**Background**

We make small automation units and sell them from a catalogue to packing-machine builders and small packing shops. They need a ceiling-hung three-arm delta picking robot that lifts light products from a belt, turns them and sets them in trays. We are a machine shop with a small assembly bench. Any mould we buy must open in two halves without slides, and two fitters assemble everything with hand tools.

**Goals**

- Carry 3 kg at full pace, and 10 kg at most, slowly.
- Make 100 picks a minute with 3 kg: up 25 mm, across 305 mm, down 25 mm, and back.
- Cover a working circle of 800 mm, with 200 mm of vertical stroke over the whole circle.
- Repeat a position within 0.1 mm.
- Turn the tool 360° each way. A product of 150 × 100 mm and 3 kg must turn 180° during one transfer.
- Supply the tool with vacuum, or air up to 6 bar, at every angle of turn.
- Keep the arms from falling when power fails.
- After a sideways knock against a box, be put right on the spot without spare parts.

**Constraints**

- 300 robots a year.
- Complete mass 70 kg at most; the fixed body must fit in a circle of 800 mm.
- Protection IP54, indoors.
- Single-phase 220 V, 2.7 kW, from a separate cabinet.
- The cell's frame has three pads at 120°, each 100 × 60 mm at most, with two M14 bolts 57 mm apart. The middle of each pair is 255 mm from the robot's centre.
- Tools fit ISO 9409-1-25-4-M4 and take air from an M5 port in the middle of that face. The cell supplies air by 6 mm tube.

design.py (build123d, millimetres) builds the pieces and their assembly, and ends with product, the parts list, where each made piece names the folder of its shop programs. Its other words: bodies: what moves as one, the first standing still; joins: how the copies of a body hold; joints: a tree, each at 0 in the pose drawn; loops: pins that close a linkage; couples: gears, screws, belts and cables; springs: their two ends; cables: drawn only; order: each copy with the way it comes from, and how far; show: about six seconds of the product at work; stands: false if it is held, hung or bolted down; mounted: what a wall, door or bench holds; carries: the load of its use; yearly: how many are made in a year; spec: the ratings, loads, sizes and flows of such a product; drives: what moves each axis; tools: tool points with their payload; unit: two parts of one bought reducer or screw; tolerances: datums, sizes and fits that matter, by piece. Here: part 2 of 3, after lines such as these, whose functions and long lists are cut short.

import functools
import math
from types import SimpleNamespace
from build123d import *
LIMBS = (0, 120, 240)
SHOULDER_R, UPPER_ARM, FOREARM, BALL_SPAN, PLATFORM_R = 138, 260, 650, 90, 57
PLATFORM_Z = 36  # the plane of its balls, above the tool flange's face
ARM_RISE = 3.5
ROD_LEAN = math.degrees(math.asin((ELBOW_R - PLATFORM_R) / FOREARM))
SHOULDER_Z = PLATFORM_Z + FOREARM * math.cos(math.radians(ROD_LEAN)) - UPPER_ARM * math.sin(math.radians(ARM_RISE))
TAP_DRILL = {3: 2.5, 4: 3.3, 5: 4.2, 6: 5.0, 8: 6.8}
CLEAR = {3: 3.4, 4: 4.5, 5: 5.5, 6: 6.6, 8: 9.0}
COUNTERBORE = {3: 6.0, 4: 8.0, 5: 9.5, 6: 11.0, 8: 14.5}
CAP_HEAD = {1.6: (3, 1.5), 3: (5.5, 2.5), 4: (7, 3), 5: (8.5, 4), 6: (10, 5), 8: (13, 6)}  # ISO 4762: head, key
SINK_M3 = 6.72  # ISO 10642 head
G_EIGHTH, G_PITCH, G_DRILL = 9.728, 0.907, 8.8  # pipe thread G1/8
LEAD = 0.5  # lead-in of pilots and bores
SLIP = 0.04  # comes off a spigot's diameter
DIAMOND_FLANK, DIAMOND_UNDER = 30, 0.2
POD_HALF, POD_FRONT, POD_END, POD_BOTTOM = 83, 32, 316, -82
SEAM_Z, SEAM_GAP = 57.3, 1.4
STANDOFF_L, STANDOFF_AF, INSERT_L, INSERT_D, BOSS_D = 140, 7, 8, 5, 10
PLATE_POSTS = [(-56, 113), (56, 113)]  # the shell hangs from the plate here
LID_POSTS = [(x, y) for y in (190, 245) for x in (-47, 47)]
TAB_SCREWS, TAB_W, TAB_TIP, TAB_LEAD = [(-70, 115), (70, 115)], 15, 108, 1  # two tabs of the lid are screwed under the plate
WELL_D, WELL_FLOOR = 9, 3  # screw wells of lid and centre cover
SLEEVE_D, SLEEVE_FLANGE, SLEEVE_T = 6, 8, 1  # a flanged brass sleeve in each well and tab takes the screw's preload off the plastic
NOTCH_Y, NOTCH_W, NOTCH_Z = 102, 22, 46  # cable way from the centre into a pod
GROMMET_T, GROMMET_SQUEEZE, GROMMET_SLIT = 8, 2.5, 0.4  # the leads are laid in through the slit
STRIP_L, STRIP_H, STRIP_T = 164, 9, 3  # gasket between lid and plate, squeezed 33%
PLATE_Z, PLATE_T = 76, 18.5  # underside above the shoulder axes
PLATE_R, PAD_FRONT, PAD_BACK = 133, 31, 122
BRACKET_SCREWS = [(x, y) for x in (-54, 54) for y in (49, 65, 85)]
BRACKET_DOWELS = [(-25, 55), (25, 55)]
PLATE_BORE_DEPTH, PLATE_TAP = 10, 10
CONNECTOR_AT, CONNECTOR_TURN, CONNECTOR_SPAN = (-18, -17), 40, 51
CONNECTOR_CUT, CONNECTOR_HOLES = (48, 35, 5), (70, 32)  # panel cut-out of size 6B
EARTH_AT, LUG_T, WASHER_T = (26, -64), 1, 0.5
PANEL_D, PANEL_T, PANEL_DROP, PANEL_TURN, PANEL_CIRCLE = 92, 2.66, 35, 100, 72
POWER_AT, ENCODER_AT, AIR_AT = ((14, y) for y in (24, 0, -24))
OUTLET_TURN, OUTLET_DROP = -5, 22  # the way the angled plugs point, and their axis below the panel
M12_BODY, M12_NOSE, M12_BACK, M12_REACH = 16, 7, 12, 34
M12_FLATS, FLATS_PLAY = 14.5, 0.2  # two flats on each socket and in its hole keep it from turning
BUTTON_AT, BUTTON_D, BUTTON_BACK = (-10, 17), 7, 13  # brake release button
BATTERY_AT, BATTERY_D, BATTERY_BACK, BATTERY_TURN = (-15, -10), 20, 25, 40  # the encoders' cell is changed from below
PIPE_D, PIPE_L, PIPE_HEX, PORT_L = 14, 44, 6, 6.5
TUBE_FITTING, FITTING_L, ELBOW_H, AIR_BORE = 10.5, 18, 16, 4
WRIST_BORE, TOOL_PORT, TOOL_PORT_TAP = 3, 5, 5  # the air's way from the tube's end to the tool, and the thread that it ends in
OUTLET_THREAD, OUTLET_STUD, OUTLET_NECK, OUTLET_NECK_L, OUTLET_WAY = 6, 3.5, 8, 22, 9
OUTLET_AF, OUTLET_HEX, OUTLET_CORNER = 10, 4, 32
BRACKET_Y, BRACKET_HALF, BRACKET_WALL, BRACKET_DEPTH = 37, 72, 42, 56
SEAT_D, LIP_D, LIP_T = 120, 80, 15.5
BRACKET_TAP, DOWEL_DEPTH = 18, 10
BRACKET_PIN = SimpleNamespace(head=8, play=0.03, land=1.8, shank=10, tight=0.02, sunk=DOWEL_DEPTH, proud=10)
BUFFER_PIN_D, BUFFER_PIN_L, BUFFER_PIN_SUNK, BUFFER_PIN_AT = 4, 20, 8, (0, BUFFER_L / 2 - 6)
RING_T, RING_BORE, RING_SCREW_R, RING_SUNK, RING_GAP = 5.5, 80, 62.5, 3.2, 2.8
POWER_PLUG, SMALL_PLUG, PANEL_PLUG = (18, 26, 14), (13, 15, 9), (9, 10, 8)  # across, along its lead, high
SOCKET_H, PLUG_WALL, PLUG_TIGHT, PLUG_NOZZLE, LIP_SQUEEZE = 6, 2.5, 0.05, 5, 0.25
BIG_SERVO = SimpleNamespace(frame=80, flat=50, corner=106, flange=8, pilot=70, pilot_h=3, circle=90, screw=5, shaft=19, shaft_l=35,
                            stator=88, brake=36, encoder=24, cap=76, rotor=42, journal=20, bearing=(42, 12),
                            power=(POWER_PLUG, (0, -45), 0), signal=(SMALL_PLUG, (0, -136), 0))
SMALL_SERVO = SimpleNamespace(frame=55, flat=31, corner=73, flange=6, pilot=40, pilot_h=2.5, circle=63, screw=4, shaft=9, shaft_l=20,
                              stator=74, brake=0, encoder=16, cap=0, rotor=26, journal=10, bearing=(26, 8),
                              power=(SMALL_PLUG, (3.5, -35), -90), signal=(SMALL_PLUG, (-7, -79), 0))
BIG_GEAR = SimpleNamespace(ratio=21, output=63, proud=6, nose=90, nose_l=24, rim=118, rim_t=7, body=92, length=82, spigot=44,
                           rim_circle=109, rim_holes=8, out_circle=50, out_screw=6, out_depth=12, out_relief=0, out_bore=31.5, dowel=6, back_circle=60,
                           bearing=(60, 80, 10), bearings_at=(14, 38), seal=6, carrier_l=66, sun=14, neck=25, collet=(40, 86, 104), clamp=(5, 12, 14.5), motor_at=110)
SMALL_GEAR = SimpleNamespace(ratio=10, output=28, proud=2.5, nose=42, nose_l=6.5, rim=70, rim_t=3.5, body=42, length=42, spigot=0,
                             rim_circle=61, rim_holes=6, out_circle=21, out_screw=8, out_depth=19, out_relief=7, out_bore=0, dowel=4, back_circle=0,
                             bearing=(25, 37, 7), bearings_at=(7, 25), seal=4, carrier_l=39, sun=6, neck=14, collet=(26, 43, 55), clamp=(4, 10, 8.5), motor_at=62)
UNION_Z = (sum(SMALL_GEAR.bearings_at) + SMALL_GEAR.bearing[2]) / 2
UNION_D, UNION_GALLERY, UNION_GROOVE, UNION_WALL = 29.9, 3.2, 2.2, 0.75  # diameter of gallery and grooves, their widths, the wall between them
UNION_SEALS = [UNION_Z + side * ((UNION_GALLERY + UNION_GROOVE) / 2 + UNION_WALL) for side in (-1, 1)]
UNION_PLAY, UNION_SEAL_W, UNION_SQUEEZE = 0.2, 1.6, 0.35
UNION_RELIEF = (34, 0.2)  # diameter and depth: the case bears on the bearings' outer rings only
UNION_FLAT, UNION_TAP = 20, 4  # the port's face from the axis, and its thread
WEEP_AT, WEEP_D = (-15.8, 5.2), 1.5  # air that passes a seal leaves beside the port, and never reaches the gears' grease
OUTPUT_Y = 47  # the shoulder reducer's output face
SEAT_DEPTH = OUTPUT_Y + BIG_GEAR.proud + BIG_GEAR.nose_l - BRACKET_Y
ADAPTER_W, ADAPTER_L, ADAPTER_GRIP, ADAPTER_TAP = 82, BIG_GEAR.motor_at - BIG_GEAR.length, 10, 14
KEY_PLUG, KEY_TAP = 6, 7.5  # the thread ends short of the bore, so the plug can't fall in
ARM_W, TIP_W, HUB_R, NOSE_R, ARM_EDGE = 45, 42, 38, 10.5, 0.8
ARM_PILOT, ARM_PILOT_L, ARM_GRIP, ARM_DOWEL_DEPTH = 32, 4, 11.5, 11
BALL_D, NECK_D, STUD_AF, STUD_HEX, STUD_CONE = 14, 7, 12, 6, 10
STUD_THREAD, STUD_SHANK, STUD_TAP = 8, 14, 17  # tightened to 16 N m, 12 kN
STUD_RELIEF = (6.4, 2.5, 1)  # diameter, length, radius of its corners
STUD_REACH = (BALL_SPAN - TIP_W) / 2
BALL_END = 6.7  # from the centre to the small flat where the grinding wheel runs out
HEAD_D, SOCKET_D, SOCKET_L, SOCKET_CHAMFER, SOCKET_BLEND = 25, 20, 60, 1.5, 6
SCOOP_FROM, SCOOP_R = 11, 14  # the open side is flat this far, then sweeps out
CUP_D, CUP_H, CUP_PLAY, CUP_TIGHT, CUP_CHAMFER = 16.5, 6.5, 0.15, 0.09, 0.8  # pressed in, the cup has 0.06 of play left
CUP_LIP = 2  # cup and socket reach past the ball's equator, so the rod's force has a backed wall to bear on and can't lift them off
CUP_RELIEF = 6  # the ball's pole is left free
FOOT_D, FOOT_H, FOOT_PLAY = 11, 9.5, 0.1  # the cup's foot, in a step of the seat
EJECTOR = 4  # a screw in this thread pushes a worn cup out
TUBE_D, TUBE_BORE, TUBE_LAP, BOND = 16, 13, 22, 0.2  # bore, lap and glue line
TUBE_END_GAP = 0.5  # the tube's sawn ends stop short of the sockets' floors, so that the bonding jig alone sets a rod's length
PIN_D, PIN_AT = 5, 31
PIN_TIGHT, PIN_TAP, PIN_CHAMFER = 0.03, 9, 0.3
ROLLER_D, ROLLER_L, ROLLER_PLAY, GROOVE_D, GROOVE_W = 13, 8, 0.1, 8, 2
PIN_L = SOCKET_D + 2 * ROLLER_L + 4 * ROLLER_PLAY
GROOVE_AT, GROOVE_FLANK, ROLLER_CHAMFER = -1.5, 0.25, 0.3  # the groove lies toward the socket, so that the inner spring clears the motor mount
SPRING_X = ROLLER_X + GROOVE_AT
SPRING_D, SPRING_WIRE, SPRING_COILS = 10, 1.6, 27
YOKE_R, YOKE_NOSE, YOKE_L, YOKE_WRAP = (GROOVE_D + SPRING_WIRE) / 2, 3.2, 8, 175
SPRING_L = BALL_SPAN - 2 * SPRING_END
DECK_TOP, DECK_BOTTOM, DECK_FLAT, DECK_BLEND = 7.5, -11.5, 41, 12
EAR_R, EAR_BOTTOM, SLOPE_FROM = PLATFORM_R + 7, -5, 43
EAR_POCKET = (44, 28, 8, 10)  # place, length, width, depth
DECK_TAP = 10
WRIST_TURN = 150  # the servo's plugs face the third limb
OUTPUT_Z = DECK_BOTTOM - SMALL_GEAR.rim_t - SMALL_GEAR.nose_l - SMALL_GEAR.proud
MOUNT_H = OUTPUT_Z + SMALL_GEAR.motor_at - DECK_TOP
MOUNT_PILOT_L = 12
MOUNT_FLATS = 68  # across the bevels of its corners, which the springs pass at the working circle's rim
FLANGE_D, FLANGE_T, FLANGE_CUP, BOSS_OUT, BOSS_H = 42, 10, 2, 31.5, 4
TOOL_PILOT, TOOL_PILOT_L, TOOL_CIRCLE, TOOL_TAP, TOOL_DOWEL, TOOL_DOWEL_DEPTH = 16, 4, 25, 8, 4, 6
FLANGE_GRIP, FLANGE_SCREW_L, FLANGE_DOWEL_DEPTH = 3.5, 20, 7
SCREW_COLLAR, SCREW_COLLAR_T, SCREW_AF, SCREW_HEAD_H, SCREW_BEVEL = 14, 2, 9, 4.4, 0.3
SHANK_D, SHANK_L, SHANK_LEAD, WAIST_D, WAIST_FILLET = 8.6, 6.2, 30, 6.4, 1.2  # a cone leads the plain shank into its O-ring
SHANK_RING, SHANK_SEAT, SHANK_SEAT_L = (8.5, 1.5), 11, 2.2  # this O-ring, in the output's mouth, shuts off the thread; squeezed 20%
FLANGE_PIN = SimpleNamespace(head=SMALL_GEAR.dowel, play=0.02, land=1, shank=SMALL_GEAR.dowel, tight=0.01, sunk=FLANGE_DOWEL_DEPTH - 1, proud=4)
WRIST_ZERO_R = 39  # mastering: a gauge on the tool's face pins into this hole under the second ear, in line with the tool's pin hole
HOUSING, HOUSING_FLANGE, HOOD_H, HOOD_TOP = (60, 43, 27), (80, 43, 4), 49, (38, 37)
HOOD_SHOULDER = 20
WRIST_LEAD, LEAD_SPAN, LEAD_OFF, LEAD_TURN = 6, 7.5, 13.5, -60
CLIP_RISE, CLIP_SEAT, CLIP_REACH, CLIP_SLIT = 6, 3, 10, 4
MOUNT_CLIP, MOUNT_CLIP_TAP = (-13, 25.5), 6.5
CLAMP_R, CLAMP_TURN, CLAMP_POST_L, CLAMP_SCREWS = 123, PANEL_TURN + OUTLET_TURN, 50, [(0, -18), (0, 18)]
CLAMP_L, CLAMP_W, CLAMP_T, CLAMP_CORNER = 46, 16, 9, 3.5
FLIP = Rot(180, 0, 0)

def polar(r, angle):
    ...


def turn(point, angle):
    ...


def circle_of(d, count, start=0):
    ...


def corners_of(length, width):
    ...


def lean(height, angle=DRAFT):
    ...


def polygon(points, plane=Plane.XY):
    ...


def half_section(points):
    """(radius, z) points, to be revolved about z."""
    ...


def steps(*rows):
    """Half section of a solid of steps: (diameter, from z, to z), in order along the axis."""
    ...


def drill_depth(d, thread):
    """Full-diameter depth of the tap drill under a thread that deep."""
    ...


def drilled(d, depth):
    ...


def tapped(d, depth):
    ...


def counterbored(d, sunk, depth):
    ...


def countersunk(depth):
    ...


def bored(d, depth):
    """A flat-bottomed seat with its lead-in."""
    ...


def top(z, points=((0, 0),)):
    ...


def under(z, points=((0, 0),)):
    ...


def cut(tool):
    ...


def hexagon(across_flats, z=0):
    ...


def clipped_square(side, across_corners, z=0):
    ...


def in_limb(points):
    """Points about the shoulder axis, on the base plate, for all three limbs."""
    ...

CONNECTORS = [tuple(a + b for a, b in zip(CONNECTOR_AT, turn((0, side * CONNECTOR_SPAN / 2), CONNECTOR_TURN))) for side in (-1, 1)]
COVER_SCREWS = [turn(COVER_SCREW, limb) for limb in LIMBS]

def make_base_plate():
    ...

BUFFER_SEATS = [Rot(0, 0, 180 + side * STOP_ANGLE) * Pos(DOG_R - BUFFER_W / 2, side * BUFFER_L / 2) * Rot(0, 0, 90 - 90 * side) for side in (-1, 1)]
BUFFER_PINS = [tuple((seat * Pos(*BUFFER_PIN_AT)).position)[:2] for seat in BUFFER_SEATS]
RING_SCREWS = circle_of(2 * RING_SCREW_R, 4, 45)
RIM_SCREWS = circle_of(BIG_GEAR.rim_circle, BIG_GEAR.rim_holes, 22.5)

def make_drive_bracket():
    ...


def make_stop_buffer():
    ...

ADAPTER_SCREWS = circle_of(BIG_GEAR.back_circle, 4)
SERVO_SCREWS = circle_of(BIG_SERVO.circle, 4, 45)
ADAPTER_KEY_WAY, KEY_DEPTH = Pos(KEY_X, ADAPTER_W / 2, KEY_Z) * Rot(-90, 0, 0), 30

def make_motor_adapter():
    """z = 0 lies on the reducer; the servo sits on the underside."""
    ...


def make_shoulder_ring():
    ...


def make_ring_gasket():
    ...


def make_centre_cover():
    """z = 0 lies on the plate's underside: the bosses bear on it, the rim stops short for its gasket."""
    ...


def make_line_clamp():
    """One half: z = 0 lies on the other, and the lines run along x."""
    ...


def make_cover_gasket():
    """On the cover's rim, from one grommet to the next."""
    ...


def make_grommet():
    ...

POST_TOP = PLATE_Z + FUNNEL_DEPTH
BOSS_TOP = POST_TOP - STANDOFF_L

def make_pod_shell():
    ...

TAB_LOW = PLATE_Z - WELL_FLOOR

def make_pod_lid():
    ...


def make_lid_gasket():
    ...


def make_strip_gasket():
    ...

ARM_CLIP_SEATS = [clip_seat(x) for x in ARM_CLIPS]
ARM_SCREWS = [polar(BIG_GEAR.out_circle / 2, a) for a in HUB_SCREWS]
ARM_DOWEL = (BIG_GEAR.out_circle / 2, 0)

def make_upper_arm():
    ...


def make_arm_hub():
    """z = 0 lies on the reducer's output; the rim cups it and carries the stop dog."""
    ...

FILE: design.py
# ---------------------------------------------------------------- Ball joints and forearms

def stud_profile(stock=0):
    """Half section of the ball stud, z = 0 on its seat; stock lies on the ball."""
    r, neck, shank, (relief, relief_l, rounding) = BALL_D / 2 + stock, NECK_D / 2, STUD_THREAD / 2, STUD_RELIEF
    waist, corner = STUD_REACH - math.sqrt(r**2 - neck**2), STUD_AF / 2 / math.cos(math.radians(30))
    root, seat, flat = relief / 2, relief / 2 + rounding, (math.sqrt(r**2 - BALL_END**2), STUD_REACH + BALL_END)
    run_out = rounding - relief_l - math.sqrt(rounding**2 - (seat - shank)**2)
    with BuildSketch(Plane.XZ) as profile:
        with BuildLine():
            Polyline(flat, (0, flat[1]), (0, -STUD_SHANK), (shank - 1, -STUD_SHANK), (shank, 1 - STUD_SHANK), (shank, run_out))
            RadiusArc((shank, run_out), (root, rounding - relief_l), rounding)
            Line((root, rounding - relief_l), (root, -rounding))
            RadiusArc((root, -rounding), (seat, 0), rounding)
            Polyline((seat, 0), (corner + 0.1, 0), (corner + 0.1, STUD_HEX - 1), (STUD_AF / 2 - 0.3, STUD_HEX + 0.3), (neck, STUD_HEX + STUD_CONE), (neck, waist))
            ThreePointArc((neck, waist), (r, STUD_REACH), flat)
        make_face()
        fillet(profile.vertices().sort_by_distance((neck, waist, 0))[0], 1.2)
    return profile.sketch


def make_ball_stud():
    with BuildPart() as stud:
        revolve(stud_profile(), Axis.Z)
        with BuildSketch():
            Circle(BALL_D)
            add(hexagon(STUD_AF), mode=Mode.SUBTRACT)
        extrude(amount=STUD_HEX + 1, mode=Mode.SUBTRACT)
    return stud.part


def socket_profile():
    r, head = SOCKET_D / 2, HEAD_D / 2
    neck = math.sqrt(head**2 - r**2)
    with BuildSketch(Plane.XZ) as profile:
        with BuildLine():
            Polyline((0, -head), (0, SOCKET_L), (r - SOCKET_CHAMFER, SOCKET_L), (r, SOCKET_L - SOCKET_CHAMFER), (r, neck))
            ThreePointArc((r, neck), (head, 0), (0, -head))
        make_face()
        fillet(profile.vertices().sort_by_distance((r, neck, 0))[0], SOCKET_BLEND)
    return profile.sketch


def make_socket():
    """About the ball's centre: z along the rod, x along the cross pin, open toward -y."""
    with BuildPart() as socket:
        revolve(socket_profile(), Axis.Z)
        with BuildSketch(Plane.YZ):
            with Locations((-CUP_LIP - SCOOP_R, SCOOP_FROM)):
                Circle(SCOOP_R)
                Rectangle(2 * SCOOP_R, 2 * HEAD_D, align=(Align.CENTER, Align.MAX))
        extrude(amount=HEAD_D, both=True, mode=Mode.SUBTRACT)
        with Locations(Pos(0, -CUP_LIP, 0) * Rot(90, 0, 0)):
            cut(bored(CUP_D, CUP_LIP + CUP_H))
            Hole(FOOT_D / 2, CUP_LIP + FOOT_H)
            Hole(EJECTOR / 2)
        with top(SOCKET_L):
            Hole((TUBE_D + BOND) / 2, TUBE_LAP)
        with Locations(Pos(0, 0, PIN_AT) * Rot(0, 90, 0)):
            Hole(PIN_D / 2)
    return socket.part


def cup_profile():
    """z = 0 lies at the ball's centre."""
    r, ball, relief = (CUP_D + CUP_TIGHT) / 2, (BALL_D + CUP_PLAY) / 2, CUP_RELIEF / 2
    foot, end, edge = FOOT_D / 2 - FOOT_PLAY, FOOT_H - FOOT_PLAY, (relief, math.sqrt(ball**2 - relief**2))
    with BuildSketch(Plane.XZ) as profile:
        with BuildLine():
            Polyline((ball, 0), (ball, LEAD - CUP_LIP), (ball + LEAD, -CUP_LIP), (r, -CUP_LIP), (r, CUP_H - CUP_CHAMFER), (r - CUP_CHAMFER, CUP_H),
                     (foot, CUP_H), (foot, end), (0, end), (0, ball), (relief, ball), edge)
            RadiusArc(edge, (ball, 0), ball)
        make_face()
    return profile.sketch


def make_cup():
    with BuildPart() as cup:
        revolve(cup_profile(), Axis.Z)
    return cup.part


def make_cross_pin():
    with BuildPart() as pin:
        Cylinder((PIN_D + PIN_TIGHT) / 2, PIN_L)
        chamfer(pin.edges().filter_by(GeomType.CIRCLE), PIN_CHAMFER)
        for end in (top(PIN_L / 2), under(-PIN_L / 2)):
            with end:
                cut(tapped(3, PIN_TAP))
    return pin.part


def roller_profile():
    bore, r, floor, half = PIN_D / 2 + ROLLER_PLAY, ROLLER_D / 2, (GROOVE_D + GROOVE_W) / 2, GROOVE_W / 2
    with BuildSketch(Plane.XZ) as profile:
        with Locations(((bore + r) / 2, 0)):
            Rectangle(r - bore, ROLLER_L)
        chamfer(profile.vertices().group_by(Axis.X)[-1], ROLLER_CHAMFER)
        with Locations((floor, GROOVE_AT)):
            Circle(half, mode=Mode.SUBTRACT)
            Polygon((0, -half), (r - floor, -half - GROOVE_FLANK), (r - floor, half + GROOVE_FLANK), (0, half), align=None, mode=Mode.SUBTRACT)
    return profile.sketch


def make_roller():
    with BuildPart() as roller:
        revolve(roller_profile(), Axis.Z)
    return roller.part


def sleeve(bore, outside, start, end):
    with BuildPart() as part:
        revolve(half_section([(bore / 2, start), (outside / 2, start), (outside / 2, end), (bore / 2, end)]), Axis.Z)
    return part.part


def make_spring():
    return sleeve(SPRING_D - 2 * SPRING_WIRE, SPRING_D, 0, SPRING_L)


YOKE_TAPER = math.degrees(math.asin((YOKE_R - YOKE_NOSE) / YOKE_L))


def make_spring_yoke():
    """Through the spring's hook on +y, and round the roller's groove at the origin."""
    with BuildPart() as yoke:
        with BuildLine() as wire:
            nose = CenterArc((0, YOKE_L), YOKE_NOSE, 180 - YOKE_TAPER - YOKE_WRAP, YOKE_WRAP)
            wrap = CenterArc((0, 0), YOKE_R, 180 - YOKE_TAPER, YOKE_WRAP)
            Line(nose @ 1, wrap @ 0)
        path = wire.wire()
        with BuildSketch(Plane(path @ 0, z_dir=path % 0)):
            Circle(SPRING_WIRE / 2)
        sweep(path=path)
    return yoke.part


def make_forearm_tube():
    end = SOCKET_L - TUBE_LAP + TUBE_END_GAP
    return sleeve(TUBE_BORE, TUBE_D, end, FOREARM - end)


# ---------------------------------------------------------------- Platform

MOTOR_SCREWS = circle_of(SMALL_SERVO.circle, 4, 45)
DECK_SCREWS = [turn(p, WRIST_TURN) for p in MOTOR_SCREWS]
GEAR_SCREWS = circle_of(SMALL_GEAR.rim_circle, SMALL_GEAR.rim_holes, 30)  # the air's elbow passes between two of them
FLANGE_DOWELS = circle_of(SMALL_GEAR.out_circle, 2, 90)
TOOL_HOLES = circle_of(TOOL_CIRCLE, 4, 45)
TOOL_DOWEL_AT = (TOOL_CIRCLE / 2, 0)
WRIST_ZERO_AT = polar(WRIST_ZERO_R, LIMBS[1])
LEAD_SIDE = Rot(0, 0, LIMBS[1] / 2)  # between the first two ears
OUTLET_Z = OUTPUT_Z + UNION_Z
OUTLET_SEAT = LEAD_SIDE * Rot(0, 0, LIMBS[1]) * Pos(UNION_FLAT, 0, OUTLET_Z) * Rot(0, 90, 0) * Rot(0, 0, 180)  # one ear further on, with its inlet up
OUTLET_WAY_L = DECK_FLAT - UNION_FLAT
OUTLET_MOUTH = OUTLET_SEAT * Pos(0, 0, OUTLET_WAY_L)


def stud_seat(x, side):
    return Pos(x, side * TIP_W / 2, 0) * Rot(-90 * side, 0, 0)


PLATFORM_SEATS = [Rot(0, 0, limb) * stud_seat(PLATFORM_R, side) for limb in LIMBS for side in (-1, 1)]


def platform_outline():
    half = TIP_W / 2
    root = (DECK_FLAT - half * math.sin(math.radians(60))) / math.cos(math.radians(60))
    with BuildSketch() as outline:
        Polygon(*(turn(p, limb) for limb in LIMBS for p in ((root, -half), (EAR_R, -half), (EAR_R, half), (root, half))), align=None)
        fillet([v for v in outline.vertices() if math.hypot(v.X, v.Y) < EAR_R], DECK_BLEND)
    return outline.sketch


def ear_pockets():
    at, length, width, _ = EAR_POCKET
    with BuildSketch() as pockets:
        with PolarLocations(at, 3):
            SlotOverall(length, width, rotation=90)
    return pockets.sketch


def make_platform():
    slope = [(SLOPE_FROM, DECK_BOTTOM), (EAR_R, DECK_BOTTOM), (EAR_R, EAR_BOTTOM)]
    with BuildPart() as platform:
        extrude(Plane.XY.offset(DECK_BOTTOM) * platform_outline(), DECK_TOP - DECK_BOTTOM, dir=(0, 0, 1))
        for limb in LIMBS:
            extrude(Rot(0, 0, limb) * polygon(slope, Plane.XZ), TIP_W, both=True, mode=Mode.SUBTRACT)
        extrude(Plane.XY.offset(DECK_TOP) * ear_pockets(), EAR_POCKET[3], dir=(0, 0, -1), mode=Mode.SUBTRACT)
        with under(DECK_BOTTOM):
            cut(bored(SMALL_GEAR.body, DECK_TOP - DECK_BOTTOM))
        with under(DECK_BOTTOM, GEAR_SCREWS):
            cut(tapped(3, DECK_TAP))
        with top(DECK_TOP, DECK_SCREWS):
            cut(tapped(4, DECK_TAP))
        with Locations(*PLATFORM_SEATS):
            cut(tapped(STUD_THREAD, STUD_TAP))
            cut(drilled(TAP_DRILL[STUD_THREAD], TIP_W / 2))
        with under(DECK_BOTTOM, [WRIST_ZERO_AT]):
            cut(drilled(TOOL_DOWEL, TOOL_DOWEL_DEPTH))
        with Locations(OUTLET_MOUTH):
            Hole(OUTLET_WAY / 2, OUTLET_WAY_L)
    return platform.part


MOUNT_KEY_WAY = Pos(SMALL_GEAR.clamp[2], -SMALL_SERVO.frame / 2, OUTPUT_Z + sum(SMALL_GEAR.collet[1:]) / 2 - DECK_TOP) * Rot(90, 0, 0)
MOUNT_CLIP_SEAT = Pos(MOUNT_CLIP[0], -SMALL_SERVO.frame / 2, MOUNT_CLIP[1]) * Rot(90, 0, 90)


def mount_outline():
    with BuildSketch() as outline:
        Rectangle(SMALL_SERVO.frame, SMALL_SERVO.frame)
        for limb in LIMBS[:2]:
            Rectangle(MOUNT_FLATS, MOUNT_FLATS, rotation=limb - WRIST_TURN, mode=Mode.INTERSECT)
    return outline.sketch


def make_motor_mount():
    """z = 0 lies on the platform; the reducer's body centres it."""
    with BuildPart() as mount:
        extrude(mount_outline(), MOUNT_H, dir=(0, 0, 1))
        with top(MOUNT_H):
            cut(bored(SMALL_SERVO.pilot, MOUNT_H))
        with under(0):
            cut(bored(SMALL_GEAR.body, MOUNT_PILOT_L))
        with top(MOUNT_H, MOTOR_SCREWS):
            Hole(CLEAR[4] / 2)
        with Locations(MOUNT_KEY_WAY):  # the collet's screw is reached here
            cut(tapped(KEY_PLUG, KEY_TAP))
            cut(drilled(TAP_DRILL[KEY_PLUG], SMALL_SERVO.frame / 4))
        with Locations(MOUNT_CLIP_SEAT):
            cut(tapped(4, MOUNT_CLIP_TAP))
    return mount.part


FLANGE_FACE = FLANGE_T - FLANGE_CUP


def flange_profile():
    r, boss, end = FLANGE_D / 2, (BOSS_OUT - SLIP) / 2, FLANGE_FACE + BOSS_H
    return [(0, -FLANGE_CUP), (r - LEAD, -FLANGE_CUP), (r, LEAD - FLANGE_CUP), (r, FLANGE_FACE - LEAD), (r - LEAD, FLANGE_FACE), (boss, FLANGE_FACE),
            (boss, end - LEAD), (boss - LEAD, end), (0, end)]


def make_tool_flange():
    """z = 0 lies on the reducer's output; z runs toward the tool."""
    end = FLANGE_FACE + BOSS_H
    with BuildPart() as flange:
        revolve(half_section(flange_profile()), Axis.Z)
        with under(-FLANGE_CUP):
            cut(bored(SMALL_GEAR.output, FLANGE_CUP))
        with under(0, FLANGE_DOWELS):
            cut(drilled(SMALL_GEAR.dowel, FLANGE_DOWEL_DEPTH))
        with top(end):
            cut(bored(TOOL_PILOT, TOOL_PILOT_L))
            cut(counterbored(SMALL_GEAR.out_screw, end - FLANGE_GRIP, end))
        with top(end, TOOL_HOLES):
            cut(tapped(4, TOOL_TAP))
        with top(end, [TOOL_DOWEL_AT]):
            cut(drilled(TOOL_DOWEL, TOOL_DOWEL_DEPTH))
    return flange.part


THREAD_FROM = FLANGE_GRIP + SMALL_GEAR.out_relief
SCREW_CORNERS = SCREW_AF / math.cos(math.radians(30)) + 0.2  # the head as turned


def flange_screw_profile():
    """Half section before the hexagon and the bore, z = 0 under the head."""
    major, waist, plain, collar, corner = (d / 2 for d in (SMALL_GEAR.out_screw, WAIST_D, SHANK_D, SCREW_COLLAR, SCREW_CORNERS))
    with BuildSketch(Plane.XZ) as profile:
        Polygon((0, -FLANGE_SCREW_L), (major - 1, -FLANGE_SCREW_L), (major, 1 - FLANGE_SCREW_L), (major, -THREAD_FROM), (waist, major - waist - THREAD_FROM),
                (waist, -SHANK_L - lean(plain - waist, 90 - SHANK_LEAD)), (plain, -SHANK_L), (plain, 0), (collar, 0),
                (collar, SCREW_COLLAR_T - SCREW_BEVEL), (collar - SCREW_BEVEL, SCREW_COLLAR_T), (corner, SCREW_COLLAR_T),
                (corner, SCREW_HEAD_H - SCREW_BEVEL), (corner - SCREW_BEVEL, SCREW_HEAD_H), (0, SCREW_HEAD_H), align=None)
        fillet([v for v in profile.vertices() if math.isclose(v.X, waist)], WAIST_FILLET)
    return profile.sketch


def make_flange_screw():
    with BuildPart() as screw:
        revolve(flange_screw_profile(), Axis.Z)
        with BuildSketch(Plane.XY.offset(SCREW_COLLAR_T)):
            Circle(SCREW_COLLAR / 2)
            add(hexagon(SCREW_AF), mode=Mode.SUBTRACT)
        extrude(amount=SCREW_HEAD_H, mode=Mode.SUBTRACT)
        with top(SCREW_HEAD_H):
            cut(tapped(TOOL_PORT, TOOL_PORT_TAP))
            Hole(WRIST_BORE / 2)
    return screw.part


# ---------------------------------------------------------------- Bought drives

def plug_place(s, outlet):
    """On the servo's +y face; the plug's lead leaves along its +y."""
    _, (x, z), angle = outlet
    return Pos(x, s.frame / 2, z) * Rot(-90, 0, 0) * Rot(0, 0, 180 + angle)


def socket_section(size, tight=0):
    """A plug's socket, keyed by one cut corner."""
    half = size[0] / 2 - PLUG_WALL - tight / 2
    return polygon([(-half, -half), (half, -half), (half, half - 2), (half - 2, half), (-half, half)])


def servo_section(s, z):
    with BuildSketch(Plane.XY.offset(z)) as section:
        add(clipped_square(s.frame, (s.frame + s.flat) / math.sqrt(2)))
        with Locations(*circle_of(s.circle, 4, 45)):
            Circle(COUNTERBORE[s.screw] / 2 + 0.25, mode=Mode.SUBTRACT)
    return section.sketch


def make_servo_stator(s):
    """Flange, wound stator and both end shields."""
    outside, width = s.bearing
    with BuildPart() as stator:
        extrude(clipped_square(s.frame, s.corner), s.flange, dir=(0, 0, -1))
        extrude(servo_section(s, -s.flange), s.stator - s.flange, dir=(0, 0, -1))
        revolve(half_section([(0, 0), ((s.pilot - SLIP) / 2, 0), ((s.pilot - SLIP) / 2, s.pilot_h - LEAD), (s.pilot / 2 - LEAD, s.pilot_h), (0, s.pilot_h)]), Axis.Z)
        revolve(steps((s.journal + 0.2, s.pilot_h, -2), (outside, -2, -2 - width), (s.rotor + 1, -2 - width, 2 + width - s.stator),
                      (outside, 2 + width - s.stator, 2 - s.stator), (s.journal + 0.2, 2 - s.stator, -s.stator)), Axis.Z, mode=Mode.SUBTRACT)
        with top(0, circle_of(s.circle, 4, 45)):
            Hole(CLEAR[s.screw] / 2, s.flange)
        extrude(plug_place(s, s.power) * socket_section(s.power[0]), SOCKET_H, dir=(0, 1, 0))
    return stator.part


def make_servo_rotor(s):
    """Shaft, magnet drum, brake disc and code disc."""
    width, back = s.bearing[1], -s.stator - s.brake
    rows = [(s.shaft, s.shaft_l, s.pilot_h + 1), (s.journal - SLIP, s.pilot_h + 1, -4 - width), (s.rotor, -4 - width, 4 + width - s.stator)]
    if s.brake:
        rows += [(s.journal - SLIP, 4 + width - s.stator, back + 12), (s.frame - 20, back + 12, back + 8)]
    rows += [(s.journal - SLIP, rows[-1][2], back - 3), (s.rotor, back - 3, back - 5)]
    with BuildPart() as rotor:
        revolve(steps(*rows), Axis.Z)
    return rotor.part


def make_servo_bearing(s):
    return sleeve(s.journal, s.bearing[0], 0, -s.bearing[1])


def make_servo_brake(s):
    back = -s.stator - s.brake
    with BuildPart() as brake:
        extrude(servo_section(s, -s.stator), s.brake, dir=(0, 0, -1))
        revolve(steps((s.journal + 2, -s.stator, back + 12.3), (s.frame - 18, back + 12.3, back + 7.7), (s.journal + 2, back + 7.7, back)), Axis.Z, mode=Mode.SUBTRACT)
    return brake.part


def screw_head(d):
    """Of a cap screw that belongs to a bought unit."""
    head, key = CAP_HEAD[d]
    with BuildPart() as screw:
        revolve(half_section([(0, 0), (head / 2, 0), (head / 2, 0.9 * d), (head / 2 - 0.1 * d, d), (0, d)]), Axis.Z)
        extrude(hexagon(key, d), 0.55 * d, dir=(0, 0, -1), mode=Mode.SUBTRACT)
    return screw.part

def make_servo_encoder(s):
    """Cap with the reading board behind the code disc, on four screws in notches."""
    back = -s.stator - s.brake
    with BuildPart() as encoder:
        extrude(servo_section(s, back), s.encoder, dir=(0, 0, -1))
        chamfer(encoder.edges().group_by(Axis.Z)[0], 0.8)
        revolve(steps((s.frame - 14, back, back - 6), (s.frame - 24, back - 6, back - 7.6), (s.frame - 14, back - 7.6, back - s.encoder + 3)), Axis.Z, mode=Mode.SUBTRACT)
        screws = corners_of(s.flat - 4, s.frame - 6)
        with under(back - s.encoder, screws):
            Hole(4, 7)
        with under(back - s.encoder + 7, screws):
            add(screw_head(3))
        extrude(plug_place(s, s.signal) * socket_section(s.signal[0]), SOCKET_H, dir=(0, 1, 0))
    return encoder.part


def make_plug(size, lead, screwed=True):
    across, along, high = size
    with BuildPart() as plug:
        with Locations((0, (along - across) / 2, 0)):
            Box(across, along, high, align=(Align.CENTER, Align.CENTER, Align.MIN))
        chamfer(plug.edges().group_by(Axis.Z)[-1], 1.5)
        with Locations(Pos(0, along - across / 2, high / 2) * Rot(-90, 0, 0)):
            Cylinder(lead / 2 + 1, PLUG_NOZZLE, align=(Align.CENTER, Align.CENTER, Align.MIN))
        extrude(socket_section(size, PLUG_TIGHT), SOCKET_H, dir=(0, 0, 1), mode=Mode.SUBTRACT)
        if screwed:
            with top(high - 1, [(side * (across / 2 - 3.2), side * (across / 2 - 3.2)) for side in (-1, 1)]):
                add(screw_head(1.6))
    return plug.part


def rim_holes(g):
    return RIM_SCREWS if g is BIG_GEAR else GEAR_SCREWS


def output_holes(g):
    return (ARM_SCREWS, [ARM_DOWEL]) if g is BIG_GEAR else ([(0, 0)], FLANGE_DOWELS)


def make_reducer_case(g):
    """Housing with its ring gear; z = 0 is the output's face."""
    rim, race = -g.proud - g.nose_l, -g.bearings_at[1] - g.bearing[2]
    nose, body, end = (g.nose - SLIP) / 2, (g.body - SLIP) / 2, -g.length - (3 if g.spigot else 0)
    outside = [(0, -g.proud), (nose - LEAD, -g.proud), (nose, -g.proud - LEAD), (nose, rim), (g.rim / 2 - LEAD, rim), (g.rim / 2, rim - LEAD), (g.rim / 2, rim - g.rim_t),
               (body, rim - g.rim_t), (body, LEAD - g.length), (body - LEAD, -g.length)]
    if g.spigot:
        outside += [((g.spigot - SLIP) / 2, -g.length), ((g.spigot - SLIP) / 2, end + LEAD), (g.spigot / 2 - LEAD, end)]
    with BuildPart() as case:
        revolve(half_section([*outside, (0, end)]), Axis.Z)
        revolve(steps((g.bearing[1], 0, race), (g.bearing[1] - 6, race, -g.carrier_l - 1), (g.neck + 0.1, -g.carrier_l - 1, end)), Axis.Z, mode=Mode.SUBTRACT)
        with top(rim, rim_holes(g)):
            if g is BIG_GEAR:
                Hole(CLEAR[5] / 2, g.rim_t)
            else:
                cut(countersunk(g.rim_t))
        if g.spigot:
            with under(-g.length, ADAPTER_SCREWS):
                Hole(5 / 2, ADAPTER_GRIP + 2)
    return case.part


def make_reducer_output(g):
    """Output flange and planet carrier in one."""
    bore, outside, width = g.bearing
    first, second = g.bearings_at
    screws, dowels = output_holes(g)
    middle = bore + 3 if g is BIG_GEAR else bore - SLIP
    with BuildPart() as output:
        revolve(steps((g.output - SLIP, 0, -first), (bore - SLIP, -first, -first - width), (middle, -first - width, -second),
                      (bore - SLIP, -second, -second - width), (outside - 7, -second - width, -g.carrier_l)), Axis.Z)
        chamfer(output.edges().group_by(Axis.Z)[-1], LEAD)
        if g.out_bore:
            cut(bored(g.out_bore, g.out_depth / 2))
        with under(-g.carrier_l):
            Hole(g.sun / 2 + 0.5, g.carrier_l - second - width)
        with top(0, screws):
            Hole(g.out_screw / 2, g.out_depth)
            if g.out_relief:
                Hole(CLEAR[g.out_screw] / 2, g.out_relief)
        with top(0, dowels):
            Hole(g.dowel / 2, g.dowel + 1)
    return output.part


UNION_PORT = Pos(-UNION_FLAT, 0, -UNION_Z) * Rot(0, -90, 0)


def make_wrist_reducer_case():
    """The union's housing stands between the two bearings, and is their shoulder."""
    (bore, outside, width), (first, second), (relief, relief_l) = SMALL_GEAR.bearing, SMALL_GEAR.bearings_at, UNION_RELIEF
    front, back = -first - width, -second
    with BuildPart() as case:
        add(make_reducer_case(SMALL_GEAR))
        add(sleeve(bore + UNION_PLAY, outside, front, back))
        for face in (top(front), under(back)):
            with face:
                Hole(relief / 2, relief_l)
        for z, wide in ((UNION_Z, UNION_GALLERY), *((z, UNION_GROOVE) for z in UNION_SEALS)):
            with top(-z):
                Cylinder(UNION_D / 2, wide, mode=Mode.SUBTRACT)
        with Locations(UNION_PORT):
            Box(OUTLET_WAY, SMALL_GEAR.body, SMALL_GEAR.body, align=(Align.CENTER, Align.CENTER, Align.MIN), mode=Mode.SUBTRACT)
            Hole(OUTLET_THREAD / 2, UNION_TAP)
            Hole(WRIST_BORE / 2, UNION_FLAT)
        with top(front, [WEEP_AT]):
            Hole(WEEP_D / 2, front - back)
        with Locations(UNION_PORT * Pos(0, WEEP_AT[1])):
            Hole(WEEP_D / 2, UNION_FLAT + WEEP_AT[0])
    return case.part


def make_wrist_reducer_output():
    """Its cross hole leads from the union's gallery into the room behind the flange's screw. Its maker pins the carrier on behind the bearings"""
    d = SMALL_GEAR.out_screw
    with BuildPart() as output:
        add(make_reducer_output(SMALL_GEAR))
        cut(drilled(TAP_DRILL[d], drill_depth(d, SMALL_GEAR.out_depth)))
        cut(bored(SHANK_SEAT, SHANK_SEAT_L))
        with Locations(UNION_PORT):
            Hole(WRIST_BORE / 2)
    return output.part


def make_union_seal():
    return sleeve(SMALL_GEAR.bearing[0] - SLIP - 2 * UNION_SQUEEZE, UNION_D, -UNION_SEAL_W / 2, UNION_SEAL_W / 2)


def collet_screw_seat(g):
    d, _, x = g.clamp
    return Pos(x, d - 1, -sum(g.collet[1:]) / 2) * Rot(-90, 0, 0)


def make_reducer_input(g, s):
    """Sun gear shaft with the slit collet that grips the servo's shaft."""
    collet, start, end = g.collet
    with BuildPart() as sun:
        revolve(steps((g.sun, -g.bearings_at[1] - g.bearing[2] - 1, -g.carrier_l - 1), (g.neck, -g.carrier_l - 1, -start), (collet, -start, -end)), Axis.Z)
        with under(-end):
            cut(bored(s.shaft, end - g.motor_at + s.shaft_l + 1))
        with Locations((collet / 2, 0, -(start + end) / 2)):
            Box(collet, 1, end - start, mode=Mode.SUBTRACT)
        d = g.clamp[0]
        with Locations(collet_screw_seat(g) * Pos(0, 0, collet / 2)):
            cut(counterbored(d, collet / 2, collet / 2 + d - 1))
            Hole(d / 2, collet)
    return sun.part


def make_reducer_bearing(g):
    return sleeve(g.bearing[0], g.bearing[1], 0, -g.bearing[2])


def make_reducer_seal(g):
    """Rotary shaft seal: its lip presses on the output."""
    shaft, bore, wall = g.output / 2, g.bearing[1] / 2, g.seal / 4
    with BuildPart() as seal:
        revolve(half_section([(shaft + wall / 2, 0), (bore, 0), (bore, -g.seal), (bore - wall, -g.seal), (bore - wall, -wall), (shaft + wall, -wall),
                              (shaft + wall, wall - g.seal), (shaft - LIP_SQUEEZE, wall - g.seal), (shaft - LIP_SQUEEZE, 2 * wall - g.seal)]), Axis.Z)
    return seal.part


# ---------------------------------------------------------------- Bought electrical parts

def make_connector_housing():
    """Bulkhead housing with its insert and locking lever."""
    length, width, high = HOUSING
    with BuildPart() as housing:
        with BuildSketch():
            RectangleRounded(*HOUSING_FLANGE[:2], 4)
        extrude(amount=HOUSING_FLANGE[2])
        with BuildSketch():
            RectangleRounded(length, width - 2, 4)
        extrude(amount=high)
        with BuildSketch():
            RectangleRounded(*CONNECTOR_CUT)
        extrude(amount=high - 18, mode=Mode.SUBTRACT)
        with top(high):
            Box(44, 27, 14, align=(Align.CENTER, Align.CENTER, Align.MIN))
        with top(0, corners_of(*CONNECTOR_HOLES)):
            Hole(CLEAR[4] / 2)
        with Locations(*(Pos(0, side * (width / 2 - 1), 14) * Rot(-90 * side, 0, 0) for side in (-1, 1))):
            Cylinder(3, 3.5, align=(Align.CENTER, Align.CENTER, Align.MIN))
        for side in (-1, 1):
            extrude(polygon([(-5, 10), (6, 10), (44, 20), (44, 28), (4, 22), (4, 38), (-5, 38)], Plane.XZ.offset(side * (width / 2 + 0.5))), 1.5, dir=(0, -side, 0))
        with Locations((42, 0, 24)):
            Box(4, width + 2, 6)
    return housing.part


def make_connector_hood():
    length, width, _ = HOUSING
    with BuildPart() as hood:
        for z, size in ((0, (length, width)), (HOOD_SHOULDER, (length, width)), (HOOD_H, HOOD_TOP)):
            with BuildSketch(Plane.XY.offset(z)):
                RectangleRounded(*size, 3)
        loft(ruled=True)
        fillet(hood.edges().group_by(Axis.Z)[-1], 2)
        Box(44, 27, 14, align=(Align.CENTER, Align.CENTER, Align.MIN), mode=Mode.SUBTRACT)
        with top(28):
            Box(40, 32, 20, mode=Mode.SUBTRACT)
        with top(HOOD_H):
            Hole(32 / 2, 12)
    return hood.part


def make_hood_gland():
    with BuildPart() as gland:
        revolve(steps((32, -8, 0), (31, 0, 22)), Axis.Z)
        extrude(hexagon(35), 5, dir=(0, 0, 1))
        extrude(hexagon(37, 12), 8, dir=(0, 0, 1))
        revolve(half_section([(0, 20), (17.5, 20), (17.5, 24), (15, 26), (0, 26)]), Axis.Z)
        Hole(18 / 2)
    return gland.part


def make_panel_socket():
    """M12 socket, put in from behind; z = 0 lies on the panel's face."""
    with BuildPart() as socket:
        revolve(steps((14, -PANEL_T - M12_BACK, -PANEL_T), (M12_BODY, -PANEL_T, M12_NOSE)), Axis.Z)
        Box(2 * M12_BODY, M12_FLATS, 4 * M12_BACK, mode=Mode.INTERSECT)
        extrude(hexagon(19, -PANEL_T), 4, dir=(0, 0, -1))
        with top(M12_NOSE):
            Hole(12 / 2, 9)
    return socket.part


def make_lead_plug():
    """Angled M12 plug with its coupling nut; its lead leaves along x."""
    with BuildPart() as plug:
        revolve(steps((12, -1, M12_NOSE), (15, M12_NOSE, 14), (13, 14, OUTLET_DROP + 7)), Axis.Z)
        chamfer(plug.edges().group_by(Axis.Z)[-1], 2)
        with Locations(Pos(0, 0, OUTLET_DROP) * Rot(0, 90, 0)):
            Cone(6, 4.5, M12_REACH, align=(Align.CENTER, Align.CENTER, Align.MIN))
    return plug.part


def make_thin_nut(d, across_flats, high):
    with BuildPart() as nut:
        extrude(hexagon(across_flats), high, dir=(0, 0, 1))
        Hole(d / 2)
    return nut.part


def make_release_button():
    with BuildPart() as button:
        revolve(steps((10, -BUTTON_BACK, -PANEL_T), (BUTTON_D, -PANEL_T, 3), (4, 3, 8)), Axis.Z)
        extrude(Pos(0, 0, -BUTTON_BACK) * FLIP * socket_section(PANEL_PLUG), SOCKET_H, dir=(0, 0, -1))
    return button.part


def make_battery_holder():
    """Panel holder for a half AA cell, with a coin-slot cap."""
    with BuildPart() as holder:
        revolve(steps((18, -BATTERY_BACK, -10), (BATTERY_D, -10, 0), (25, 0, 2), (21, 2, 6)), Axis.Z)
        with top(6):
            Box(14, 2, 3, mode=Mode.SUBTRACT)
        extrude(Pos(0, 0, -BATTERY_BACK) * FLIP * socket_section(PANEL_PLUG), SOCKET_H, dir=(0, 0, -1))
    return holder.part


def make_earth_lug():
    with BuildPart() as lug:
        with BuildSketch():
            with Locations((4, 0)):
                SlotCenterToCenter(8, 8)
        extrude(amount=LUG_T)
        with Locations(Pos(11, 0, 2.6) * Rot(0, 90, 0)):
            Cylinder(2.5, 8)
        Hole(CLEAR[4] / 2)
    return lug.part


def lead_eyes():
    """Three eyes side by side along y, each with a slit toward +x through which its lead is pressed in."""
    with BuildSketch() as eyes:
        SlotCenterToCenter(2 * LEAD_SPAN, WRIST_LEAD + 3, rotation=90)
        with GridLocations(0, LEAD_SPAN, 1, 3):
            Circle(WRIST_LEAD / 2, mode=Mode.SUBTRACT)
            Rectangle(WRIST_LEAD, CLIP_SLIT, align=(Align.MIN, Align.CENTER), mode=Mode.SUBTRACT)
    return eyes.sketch


def make_rod_clip():
    with BuildPart() as clip:
        Cylinder(TUBE_D / 2 + 1.5, 8)
        extrude(Pos(LEAD_OFF, 0) * lead_eyes(), 4, both=True)
        Hole(TUBE_D / 2)
        with Locations((-TUBE_D / 2, 0)):
            Box(TUBE_D / 2, 1, 8, mode=Mode.SUBTRACT)
    return clip.part


def make_arm_clip():
    """Stands on z = 0 about its screw; the leads run along x, on its -y side."""
    middle = CLIP_REACH + LEAD_SPAN
    with BuildPart() as clip:
        with Locations((0, 5, 0)):
            Box(8, 5 + middle + LEAD_SPAN, CLIP_SEAT - 0.5, align=(Align.CENTER, Align.MAX, Align.MIN))
        Cylinder(4, CLIP_SEAT, align=(Align.CENTER, Align.CENTER, Align.MIN))
        extrude(Pos(0, -middle, CLIP_RISE) * Rot(0, -90, 0) * lead_eyes(), 4, both=True)
        Hole(CLEAR[4] / 2)
    return clip.part


# ---------------------------------------------------------------- Bought air fittings: z = 0 lies on the port's face

def push_in(length):
    """The end of a fitting that takes a 6 mm tube, along z."""
    with BuildPart() as end:
        revolve(steps((TUBE_FITTING, 0, length - 2), (TUBE_FITTING - 3, length - 2, length - 1), (TUBE_FITTING, length - 1, length)), Axis.Z)
    return end.part


def make_air_inlet():
    with BuildPart() as fitting:
        revolve(steps((G_EIGHTH, -PORT_L, 0)), Axis.Z)
        extrude(hexagon(13), 8, dir=(0, 0, 1))
        add(push_in(FITTING_L))
        with top(FITTING_L):
            Hole(WRIST_LEAD / 2, 12)
            Hole(AIR_BORE / 2)
    return fitting.part


def make_air_pipe():
    with BuildPart() as pipe:
        revolve(steps((G_EIGHTH, -PORT_L, 0), (PIPE_D, 0, PIPE_L)), Axis.Z)
        extrude(hexagon(17, PIPE_L), PIPE_HEX, dir=(0, 0, -1))
        with top(PIPE_L):
            Hole(G_EIGHTH / 2, PORT_L + 2)
            Hole(AIR_BORE / 2)
    return pipe.part


def make_air_elbow():
    """Its body swivels on the stud; the tube leaves along x."""
    side = Pos(0, 0, ELBOW_H) * Rot(0, 90, 0)
    with BuildPart() as elbow:
        revolve(steps((G_EIGHTH, -PORT_L, 0), (TUBE_FITTING + 1, 0, ELBOW_H + 6)), Axis.Z)
        extrude(hexagon(13), 5, dir=(0, 0, 1))
        add(side * push_in(FITTING_L))
        with Locations(side * Pos(0, 0, FITTING_L)):
            Hole(WRIST_LEAD / 2, 12)
            Hole(AIR_BORE / 2, FITTING_L)
        with under(-PORT_L):
            Hole(AIR_BORE / 2, PORT_L + ELBOW_H + 1)
    return elbow.part


def make_air_outlet():
    """Long elbow from the tube into the rotary union. Its body swivels on the stud; the tube comes in along x."""
    side = Pos(0, 0, OUTLET_CORNER) * Rot(0, 90, 0)
    with BuildPart() as elbow:
        revolve(steps((OUTLET_THREAD, -OUTLET_STUD, 0), (OUTLET_NECK, 0, OUTLET_NECK_L + OUTLET_HEX),
                      (TUBE_FITTING + 1, OUTLET_NECK_L + OUTLET_HEX, OUTLET_CORNER + 6)), Axis.Z)
        extrude(hexagon(OUTLET_AF, OUTLET_NECK_L), OUTLET_HEX, dir=(0, 0, 1))
        add(side * push_in(FITTING_L))
        with Locations(side * Pos(0, 0, FITTING_L)):
            Hole(WRIST_LEAD / 2, 12)
            Hole(AIR_BORE / 2, FITTING_L)
        with under(-OUTLET_STUD):
            Hole(WRIST_BORE / 2, OUTLET_STUD + OUTLET_CORNER + AIR_BORE / 2)
    return elbow.part


# ---------------------------------------------------------------- Standard parts

def shank(d, length):
    tip = min(0.12 * d, 0.6)
    return [(0, -length), (d / 2 - tip, -length), (d / 2, tip - length)]


def make_cap_screw(d, length):
    with BuildPart() as screw:
        revolve(half_section([*shank(d, length), (d / 2, 0), (0, 0)]), Axis.Z)
        add(screw_head(d))
    return screw.part


def make_shank_seal():
    bore, cord = SHANK_RING
    with BuildPart() as ring:
        Torus((bore + cord) / 2, cord / 2)
    return ring.part


def make_sunk_screw(length):
    with BuildPart() as screw:
        revolve(half_section([*shank(3, length), (1.5, 1.5 - SINK_M3 / 2), (SINK_M3 / 2, 0), (0, 0)]), Axis.Z)
        extrude(hexagon(2), 1.3, dir=(0, 0, -1), mode=Mode.SUBTRACT)
    return screw.part


def make_roller_screw():
    with BuildPart() as screw:
        revolve(half_section([*shank(3, 8), (1.5, 0), (3.45, 0), (3.45, 0.6), (2.6, 0.6), (2.1, 1.25), (1.3, 1.65), (0, 1.65)]), Axis.Z)
        extrude(hexagon(2, 1.65), 1.1, dir=(0, 0, -1), mode=Mode.SUBTRACT)
    return screw.part


def make_set_screw(d, length):
    with BuildPart() as screw:
        revolve(half_section([*shank(d, length), (d / 2, 0), (0, 0)]), Axis.Z)
        extrude(hexagon(d / 2), d / 2, dir=(0, 0, -1), mode=Mode.SUBTRACT)
    return screw.part


def make_dowel(d, length):
    with BuildPart() as dowel:
        Cylinder(d / 2, length, align=(Align.CENTER, Align.CENTER, Align.MIN))
        chamfer(dowel.edges().filter_by(GeomType.CIRCLE), d / 10)
    return dowel.part


def make_diamond_pin(p):
    """Its round shank is pressed in, to a little below z = 0; the head bears only on two lands, toward +y and -y."""
    r, head, edge = (p.shank + p.tight) / 2, (p.head - p.play) / 2, p.head / 10
    waist = p.land / 2 + lean(math.sqrt(head**2 - p.land**2 / 4), DIAMOND_FLANK)
    point = lean(waist, 90 - DIAMOND_FLANK)
    with BuildPart() as pin:
        revolve(half_section([(0, -p.sunk), (r - edge, -p.sunk), (r, edge - p.sunk), (r, -DIAMOND_UNDER), (head, -DIAMOND_UNDER),
                              (head, p.proud - edge), (head - edge, p.proud), (0, p.proud)]), Axis.Z)
        with BuildSketch(Plane.XY.offset(-DIAMOND_UNDER)):
            Circle(p.head)
            Polygon((waist, 0), (0, point), (-waist, 0), (0, -point), align=None, mode=Mode.SUBTRACT)
        extrude(amount=p.proud + DIAMOND_UNDER, mode=Mode.SUBTRACT)
    return pin.part


def make_compression_sleeve():
    """Its flange lies on the plastic at z = 0, and its end on the metal behind."""
    with BuildPart() as limiter:
        revolve(steps((SLEEVE_FLANGE, SLEEVE_T, 0), (SLEEVE_D, 0, -WELL_FLOOR)), Axis.Z)
        chamfer(limiter.edges().group_by(Axis.Z)[0], 0.2)
        Hole(CLEAR[4] / 2)
    return limiter.part


def make_lock_washer():
    return sleeve(4.3, 8, 0, WASHER_T)


def make_insert():
    return sleeve(4, INSERT_D, 0, -INSERT_L)


def make_standoff(length):
    with BuildPart() as standoff:
        extrude(hexagon(STANDOFF_AF), length, dir=(0, 0, 1))
        revolve(half_section([*shank(4, INSERT_L), (2, 0), (0, 0)]), Axis.Z)
        with top(length):
            Hole(4 / 2, 10)
    return standoff.part


# ---------------------------------------------------------------- Places

LIMB = [Rot(0, 0, limb) for limb in LIMBS]
POD = [limb * Pos(SHOULDER_R, 0, SHOULDER_Z) for limb in LIMB]
PLATE = Pos(0, 0, SHOULDER_Z + PLATE_Z)
PLATFORM = Pos(0, 0, PLATFORM_Z)


def on_axis(y, angle=0):
    """On each shoulder axis at y, with z toward the arm and y up."""
    return [pod * Pos(0, y, 0) * Rot(90, 0, 0) * Rot(0, 0, angle) for pod in POD]


def at(places, points, z=0, flip=False):
    return [place * Pos(x, y, z) * (FLIP if flip else Pos()) for place in places for x, y in points]


ARM, OUTPUT = on_axis(0, ARM_RISE), on_axis(OUTPUT_Y, ARM_RISE)
BRACKET, GEAR = on_axis(BRACKET_Y), on_axis(OUTPUT_Y)
ADAPTER, SERVO = on_axis(OUTPUT_Y + BIG_GEAR.length), on_axis(OUTPUT_Y + BIG_GEAR.motor_at)
WRIST_GEAR = PLATFORM * Pos(0, 0, OUTPUT_Z) * FLIP
MOUNT = PLATFORM * Pos(0, 0, DECK_TOP) * Rot(0, 0, WRIST_TURN)
TOOL = WRIST_GEAR * Rot(0, 0, -LIMBS[1])
WRIST_SUN = WRIST_GEAR * Rot(0, 0, -WRIST_TURN)
WRIST_SERVO = MOUNT * Pos(0, 0, MOUNT_H) * Rot(0, 180, 0)
# each rod: z from its wrist ball up to its elbow ball, x outward, y along the shoulder axis
RODS = [(limb * Pos(PLATFORM_R, side * BALL_SPAN / 2, PLATFORM_Z) * Rot(0, ROD_LEAN, 0), side) for limb in LIMB for side in (-1, 1)]
SOCKETS = [rod * end * Rot(0, 0, 90 - 90 * side) for rod, side in RODS for end in (Pos(), Pos(0, 0, FOREARM) * Rot(0, 180, 0))]
PINS = [socket * Pos(0, 0, PIN_AT) * Rot(0, 90, 0) for socket in SOCKETS]
SPRING_SPOTS = [(x, z) for z in (PIN_AT, FOREARM - PIN_AT) for x in (-SPRING_X, SPRING_X)]
HOUSINGS = [PLATE * Pos(x, y, PLATE_T) * Rot(0, 0, CONNECTOR_TURN) for x, y in CONNECTORS]
PANEL = PLATE * Rot(0, 0, PANEL_TURN)
PANEL_FACE = PANEL * Pos(0, 0, -PANEL_DROP - PANEL_T)
POWER_SOCKET, ENCODER_SOCKET, BUTTON = (PANEL_FACE * Pos(*place) * FLIP for place in (POWER_AT, ENCODER_AT, BUTTON_AT))
BATTERY = PANEL_FACE * Pos(*BATTERY_AT) * FLIP * Rot(0, 0, BATTERY_TURN)
PANEL_PLUGS = [BUTTON * Pos(0, 0, -BUTTON_BACK) * FLIP, BATTERY * Pos(0, 0, -BATTERY_BACK) * FLIP]
AIR_PIPE = PANEL * Pos(*AIR_AT) * FLIP
POWER_LEAD, ENCODER_LEAD, AIR_ELBOW = (place * Rot(0, 0, -OUTLET_TURN) for place in (POWER_SOCKET, ENCODER_SOCKET, AIR_PIPE * Pos(0, 0, PIPE_L)))
CLAMP = PLATE * Rot(0, 0, CLAMP_TURN) * Pos(CLAMP_R, 0, -CLAMP_POST_L - CLAMP_T)
EARTH = PLATE * Pos(*EARTH_AT) * Rot(0, 0, 130) * FLIP
LEAD_ROD = RODS[2][0] * Rot(0, 0, LEAD_TURN)
TAB_SEATS, LID_SEATS, COVER_SEATS = at(POD, TAB_SCREWS, TAB_LOW, True), at(POD, LID_POSTS, POST_TOP + WELL_FLOOR), at([PLATE], COVER_SCREWS, -WELL_FLOOR, True)
CLIPS = [*(ARM[1] * seat for seat in ARM_CLIP_SEATS), MOUNT * MOUNT_CLIP_SEAT]


if __name__ == "__main__":
    bracket, buffer, adapter, ring, ring_gasket = make_drive_bracket(), make_stop_buffer(), make_motor_adapter(), make_shoulder_ring(), make_ring_gasket()
    shell, lid, lid_gasket, strip_gasket, cover_gasket, grommet = make_pod_shell(), make_pod_lid(), make_lid_gasket(), make_strip_gasket(), make_cover_gasket(), make_grommet()
    arm, hub, stud, socket, cup, pin = make_upper_arm(), make_arm_hub(), make_ball_stud(), make_socket(), make_cup(), make_cross_pin()
    roller, spring, yoke, tube, insert = make_roller(), make_spring(), make_spring_yoke(), make_forearm_tube(), make_insert()
    standoff, panel_post = make_standoff(STANDOFF_L), make_standoff(PANEL_DROP)
    g, s, wg, ws = BIG_GEAR, BIG_SERVO, SMALL_GEAR, SMALL_SERVO
    case, output, sun, gear_bearing, seal = make_reducer_case(g), make_reducer_output(g), make_reducer_input(g, s), make_reducer_bearing(g), make_reducer_seal(g)
    stator, rotor, servo_bearing, brake, encoder = make_servo_stator(s), make_servo_rotor(s), make_servo_bearing(s), make_servo_brake(s), make_servo_encoder(s)
    wrist_gear_bearing, wrist_servo_bearing, union_seal = make_reducer_bearing(wg), make_servo_bearing(ws), make_union_seal()
    power_plug, small_plug, panel_plug = make_plug(POWER_PLUG, 8), make_plug(SMALL_PLUG, 6), make_plug(PANEL_PLUG, 3, screwed=False)
    housing, hood, hood_gland = make_connector_housing(), make_connector_hood(), make_hood_gland()
    panel_socket, socket_nut, lead_plug, lock_washer = make_panel_socket(), make_thin_nut(M12_BODY, 19, 3), make_lead_plug(), make_lock_washer()
    m3x12, m4x8, m4x10, m4x12, m4x45 = make_cap_screw(3, 12), make_cap_screw(4, 8), make_cap_screw(4, 10), make_cap_screw(4, 12), make_cap_screw(4, 45)
    m5x16, m5x20, m6x45, m8x20 = make_cap_screw(5, 16), make_cap_screw(5, 20), make_cap_screw(6, 45), make_cap_screw(8, 20)
    collet_screw, sunk, roller_screw, key_plug = make_cap_screw(*g.clamp[:2]), make_sunk_screw(12), make_roller_screw(), make_set_screw(KEY_PLUG, 6)
    dowel_8, dowel_6, rod_clip, arm_clip = make_dowel(8, 20), make_dowel(6, 40), make_rod_clip(), make_arm_clip()
    diamond_8, diamond_4, limiter = make_diamond_pin(BRACKET_PIN), make_diamond_pin(FLANGE_PIN), make_compression_sleeve()
    buffer_pin, clamp, clamp_post, m4x25 = make_dowel(BUFFER_PIN_D, BUFFER_PIN_L), make_line_clamp(), make_standoff(CLAMP_POST_L), make_cap_screw(4, 25)
    assembly = Compound(children=[
        PLATE * make_base_plate(),  # Base plate-1
        *[p * bracket for p in BRACKET],  # Drive bracket
        *[p * dowel_8 for p in at(POD, BRACKET_DOWELS[:1], PLATE_Z - DOWEL_DEPTH)],  # Bracket dowel
        *[p * diamond_8 for p in at(POD, BRACKET_DOWELS[1:], PLATE_Z)],  # Bracket diamond pin
        *[p * m8x20 for p in at([PLATE], in_limb(BRACKET_SCREWS), PLATE_T - PLATE_BORE_DEPTH)],  # Bracket screw
        *[p * seat * Pos(0, 0, -LIP_T) * buffer for p in BRACKET for seat in BUFFER_SEATS],  # Stop buffer
        *[p * buffer_pin for p in at(BRACKET, BUFFER_PINS, -LIP_T - BUFFER_PIN_SUNK)],  # Buffer pin
        *[p * case for p in GEAR],  # Reducer case
        *[p * output for p in OUTPUT],  # Reducer output
        *[p * sun for p in GEAR],  # Reducer input
        *[p * collet_screw_seat(g) * collet_screw for p in GEAR],  # Collet screw
        *[p * Pos(0, 0, -z) * gear_bearing for p in GEAR for z in g.bearings_at],  # Output bearing
        *[p * Pos(0, 0, -g.proud) * seal for p in GEAR],  # Output seal
        *[p * m5x16 for p in at(BRACKET, RIM_SCREWS, -SEAT_DEPTH - g.rim_t, True)],  # Reducer screw
        *[p * adapter for p in ADAPTER],  # Motor adapter
        *[p * m5x20 for p in at(ADAPTER, ADAPTER_SCREWS, -ADAPTER_GRIP, True)],  # Adapter screw
        *[p * ADAPTER_KEY_WAY * key_plug for p in ADAPTER],  # Key plug
        *[p * stator for p in SERVO],  # Servo stator
        *[p * rotor for p in SERVO],  # Servo rotor
        *[p * Pos(0, 0, z) * servo_bearing for p in SERVO for z in (-2, 2 + s.bearing[1] - s.stator)],  # Servo bearing
        *[p * brake for p in SERVO],  # Servo brake
        *[p * encoder for p in SERVO],  # Servo encoder
        *[p * m5x20 for p in at(SERVO, SERVO_SCREWS, -s.flange, True)],  # Servo screw
        *[p * plug_place(s, s.power) * power_plug for p in SERVO],  # Power plug
        *[p * plug_place(s, s.signal) * small_plug for p in SERVO],  # Encoder plug
        *[p * hub for p in OUTPUT],  # Arm hub
        *[p * dowel_6 for p in at(OUTPUT, [ARM_DOWEL], -g.dowel)],  # Arm dowel
        *[p * ring for p in BRACKET],  # Shoulder ring
        *[p * m3x12 for p in at(BRACKET, RING_SCREWS, RING_T - RING_SUNK)],  # Ring screw
        *[p * ring_gasket for p in BRACKET],  # Ring gasket
        *[p * arm for p in ARM],  # Upper arm
        *[p * m6x45 for p in at(ARM, ARM_SCREWS, ARM_GRIP - ARM_W / 2)],  # Arm screw
        *[p * shell for p in POD],  # Pod shell

        *[p * insert for p in at(POD, PLATE_POSTS + LID_POSTS, BOSS_TOP)],  # Insert
        *[p * standoff for p in at(POD, PLATE_POSTS + LID_POSTS, BOSS_TOP)],  # Standoff
        *[p * m4x12 for p in at(POD, PLATE_POSTS, PLATE_Z + PLATE_T - PLATE_BORE_DEPTH)],  # Shell screw
        *[p * Pos(0, 0, SEAM_Z) * lid_gasket for p in POD],  # Lid gasket
        *[p * Pos(0, PAD_BACK, PLATE_Z + STRIP_H / 2 + LEAD) * Rot(-90, 0, 0) * strip_gasket for p in POD],  # Strip gasket
        *[p * lid for p in POD],  # Pod lid
        *[p * limiter for p in TAB_SEATS + LID_SEATS + COVER_SEATS],  # Compression sleeve
        *[p * Pos(0, 0, SLEEVE_T) * m4x12 for p in TAB_SEATS],  # Tab screw
        *[p * Pos(0, 0, SLEEVE_T) * m4x12 for p in LID_SEATS],  # Lid screw
        *[p * Pos(-POD_HALF - 1 - GROMMET_T / 2, NOTCH_Y, PLATE_Z) * Plane.YZ.location * grommet for p in POD],  # Grommet
        PLATE * make_centre_cover(),  # Centre cover-1
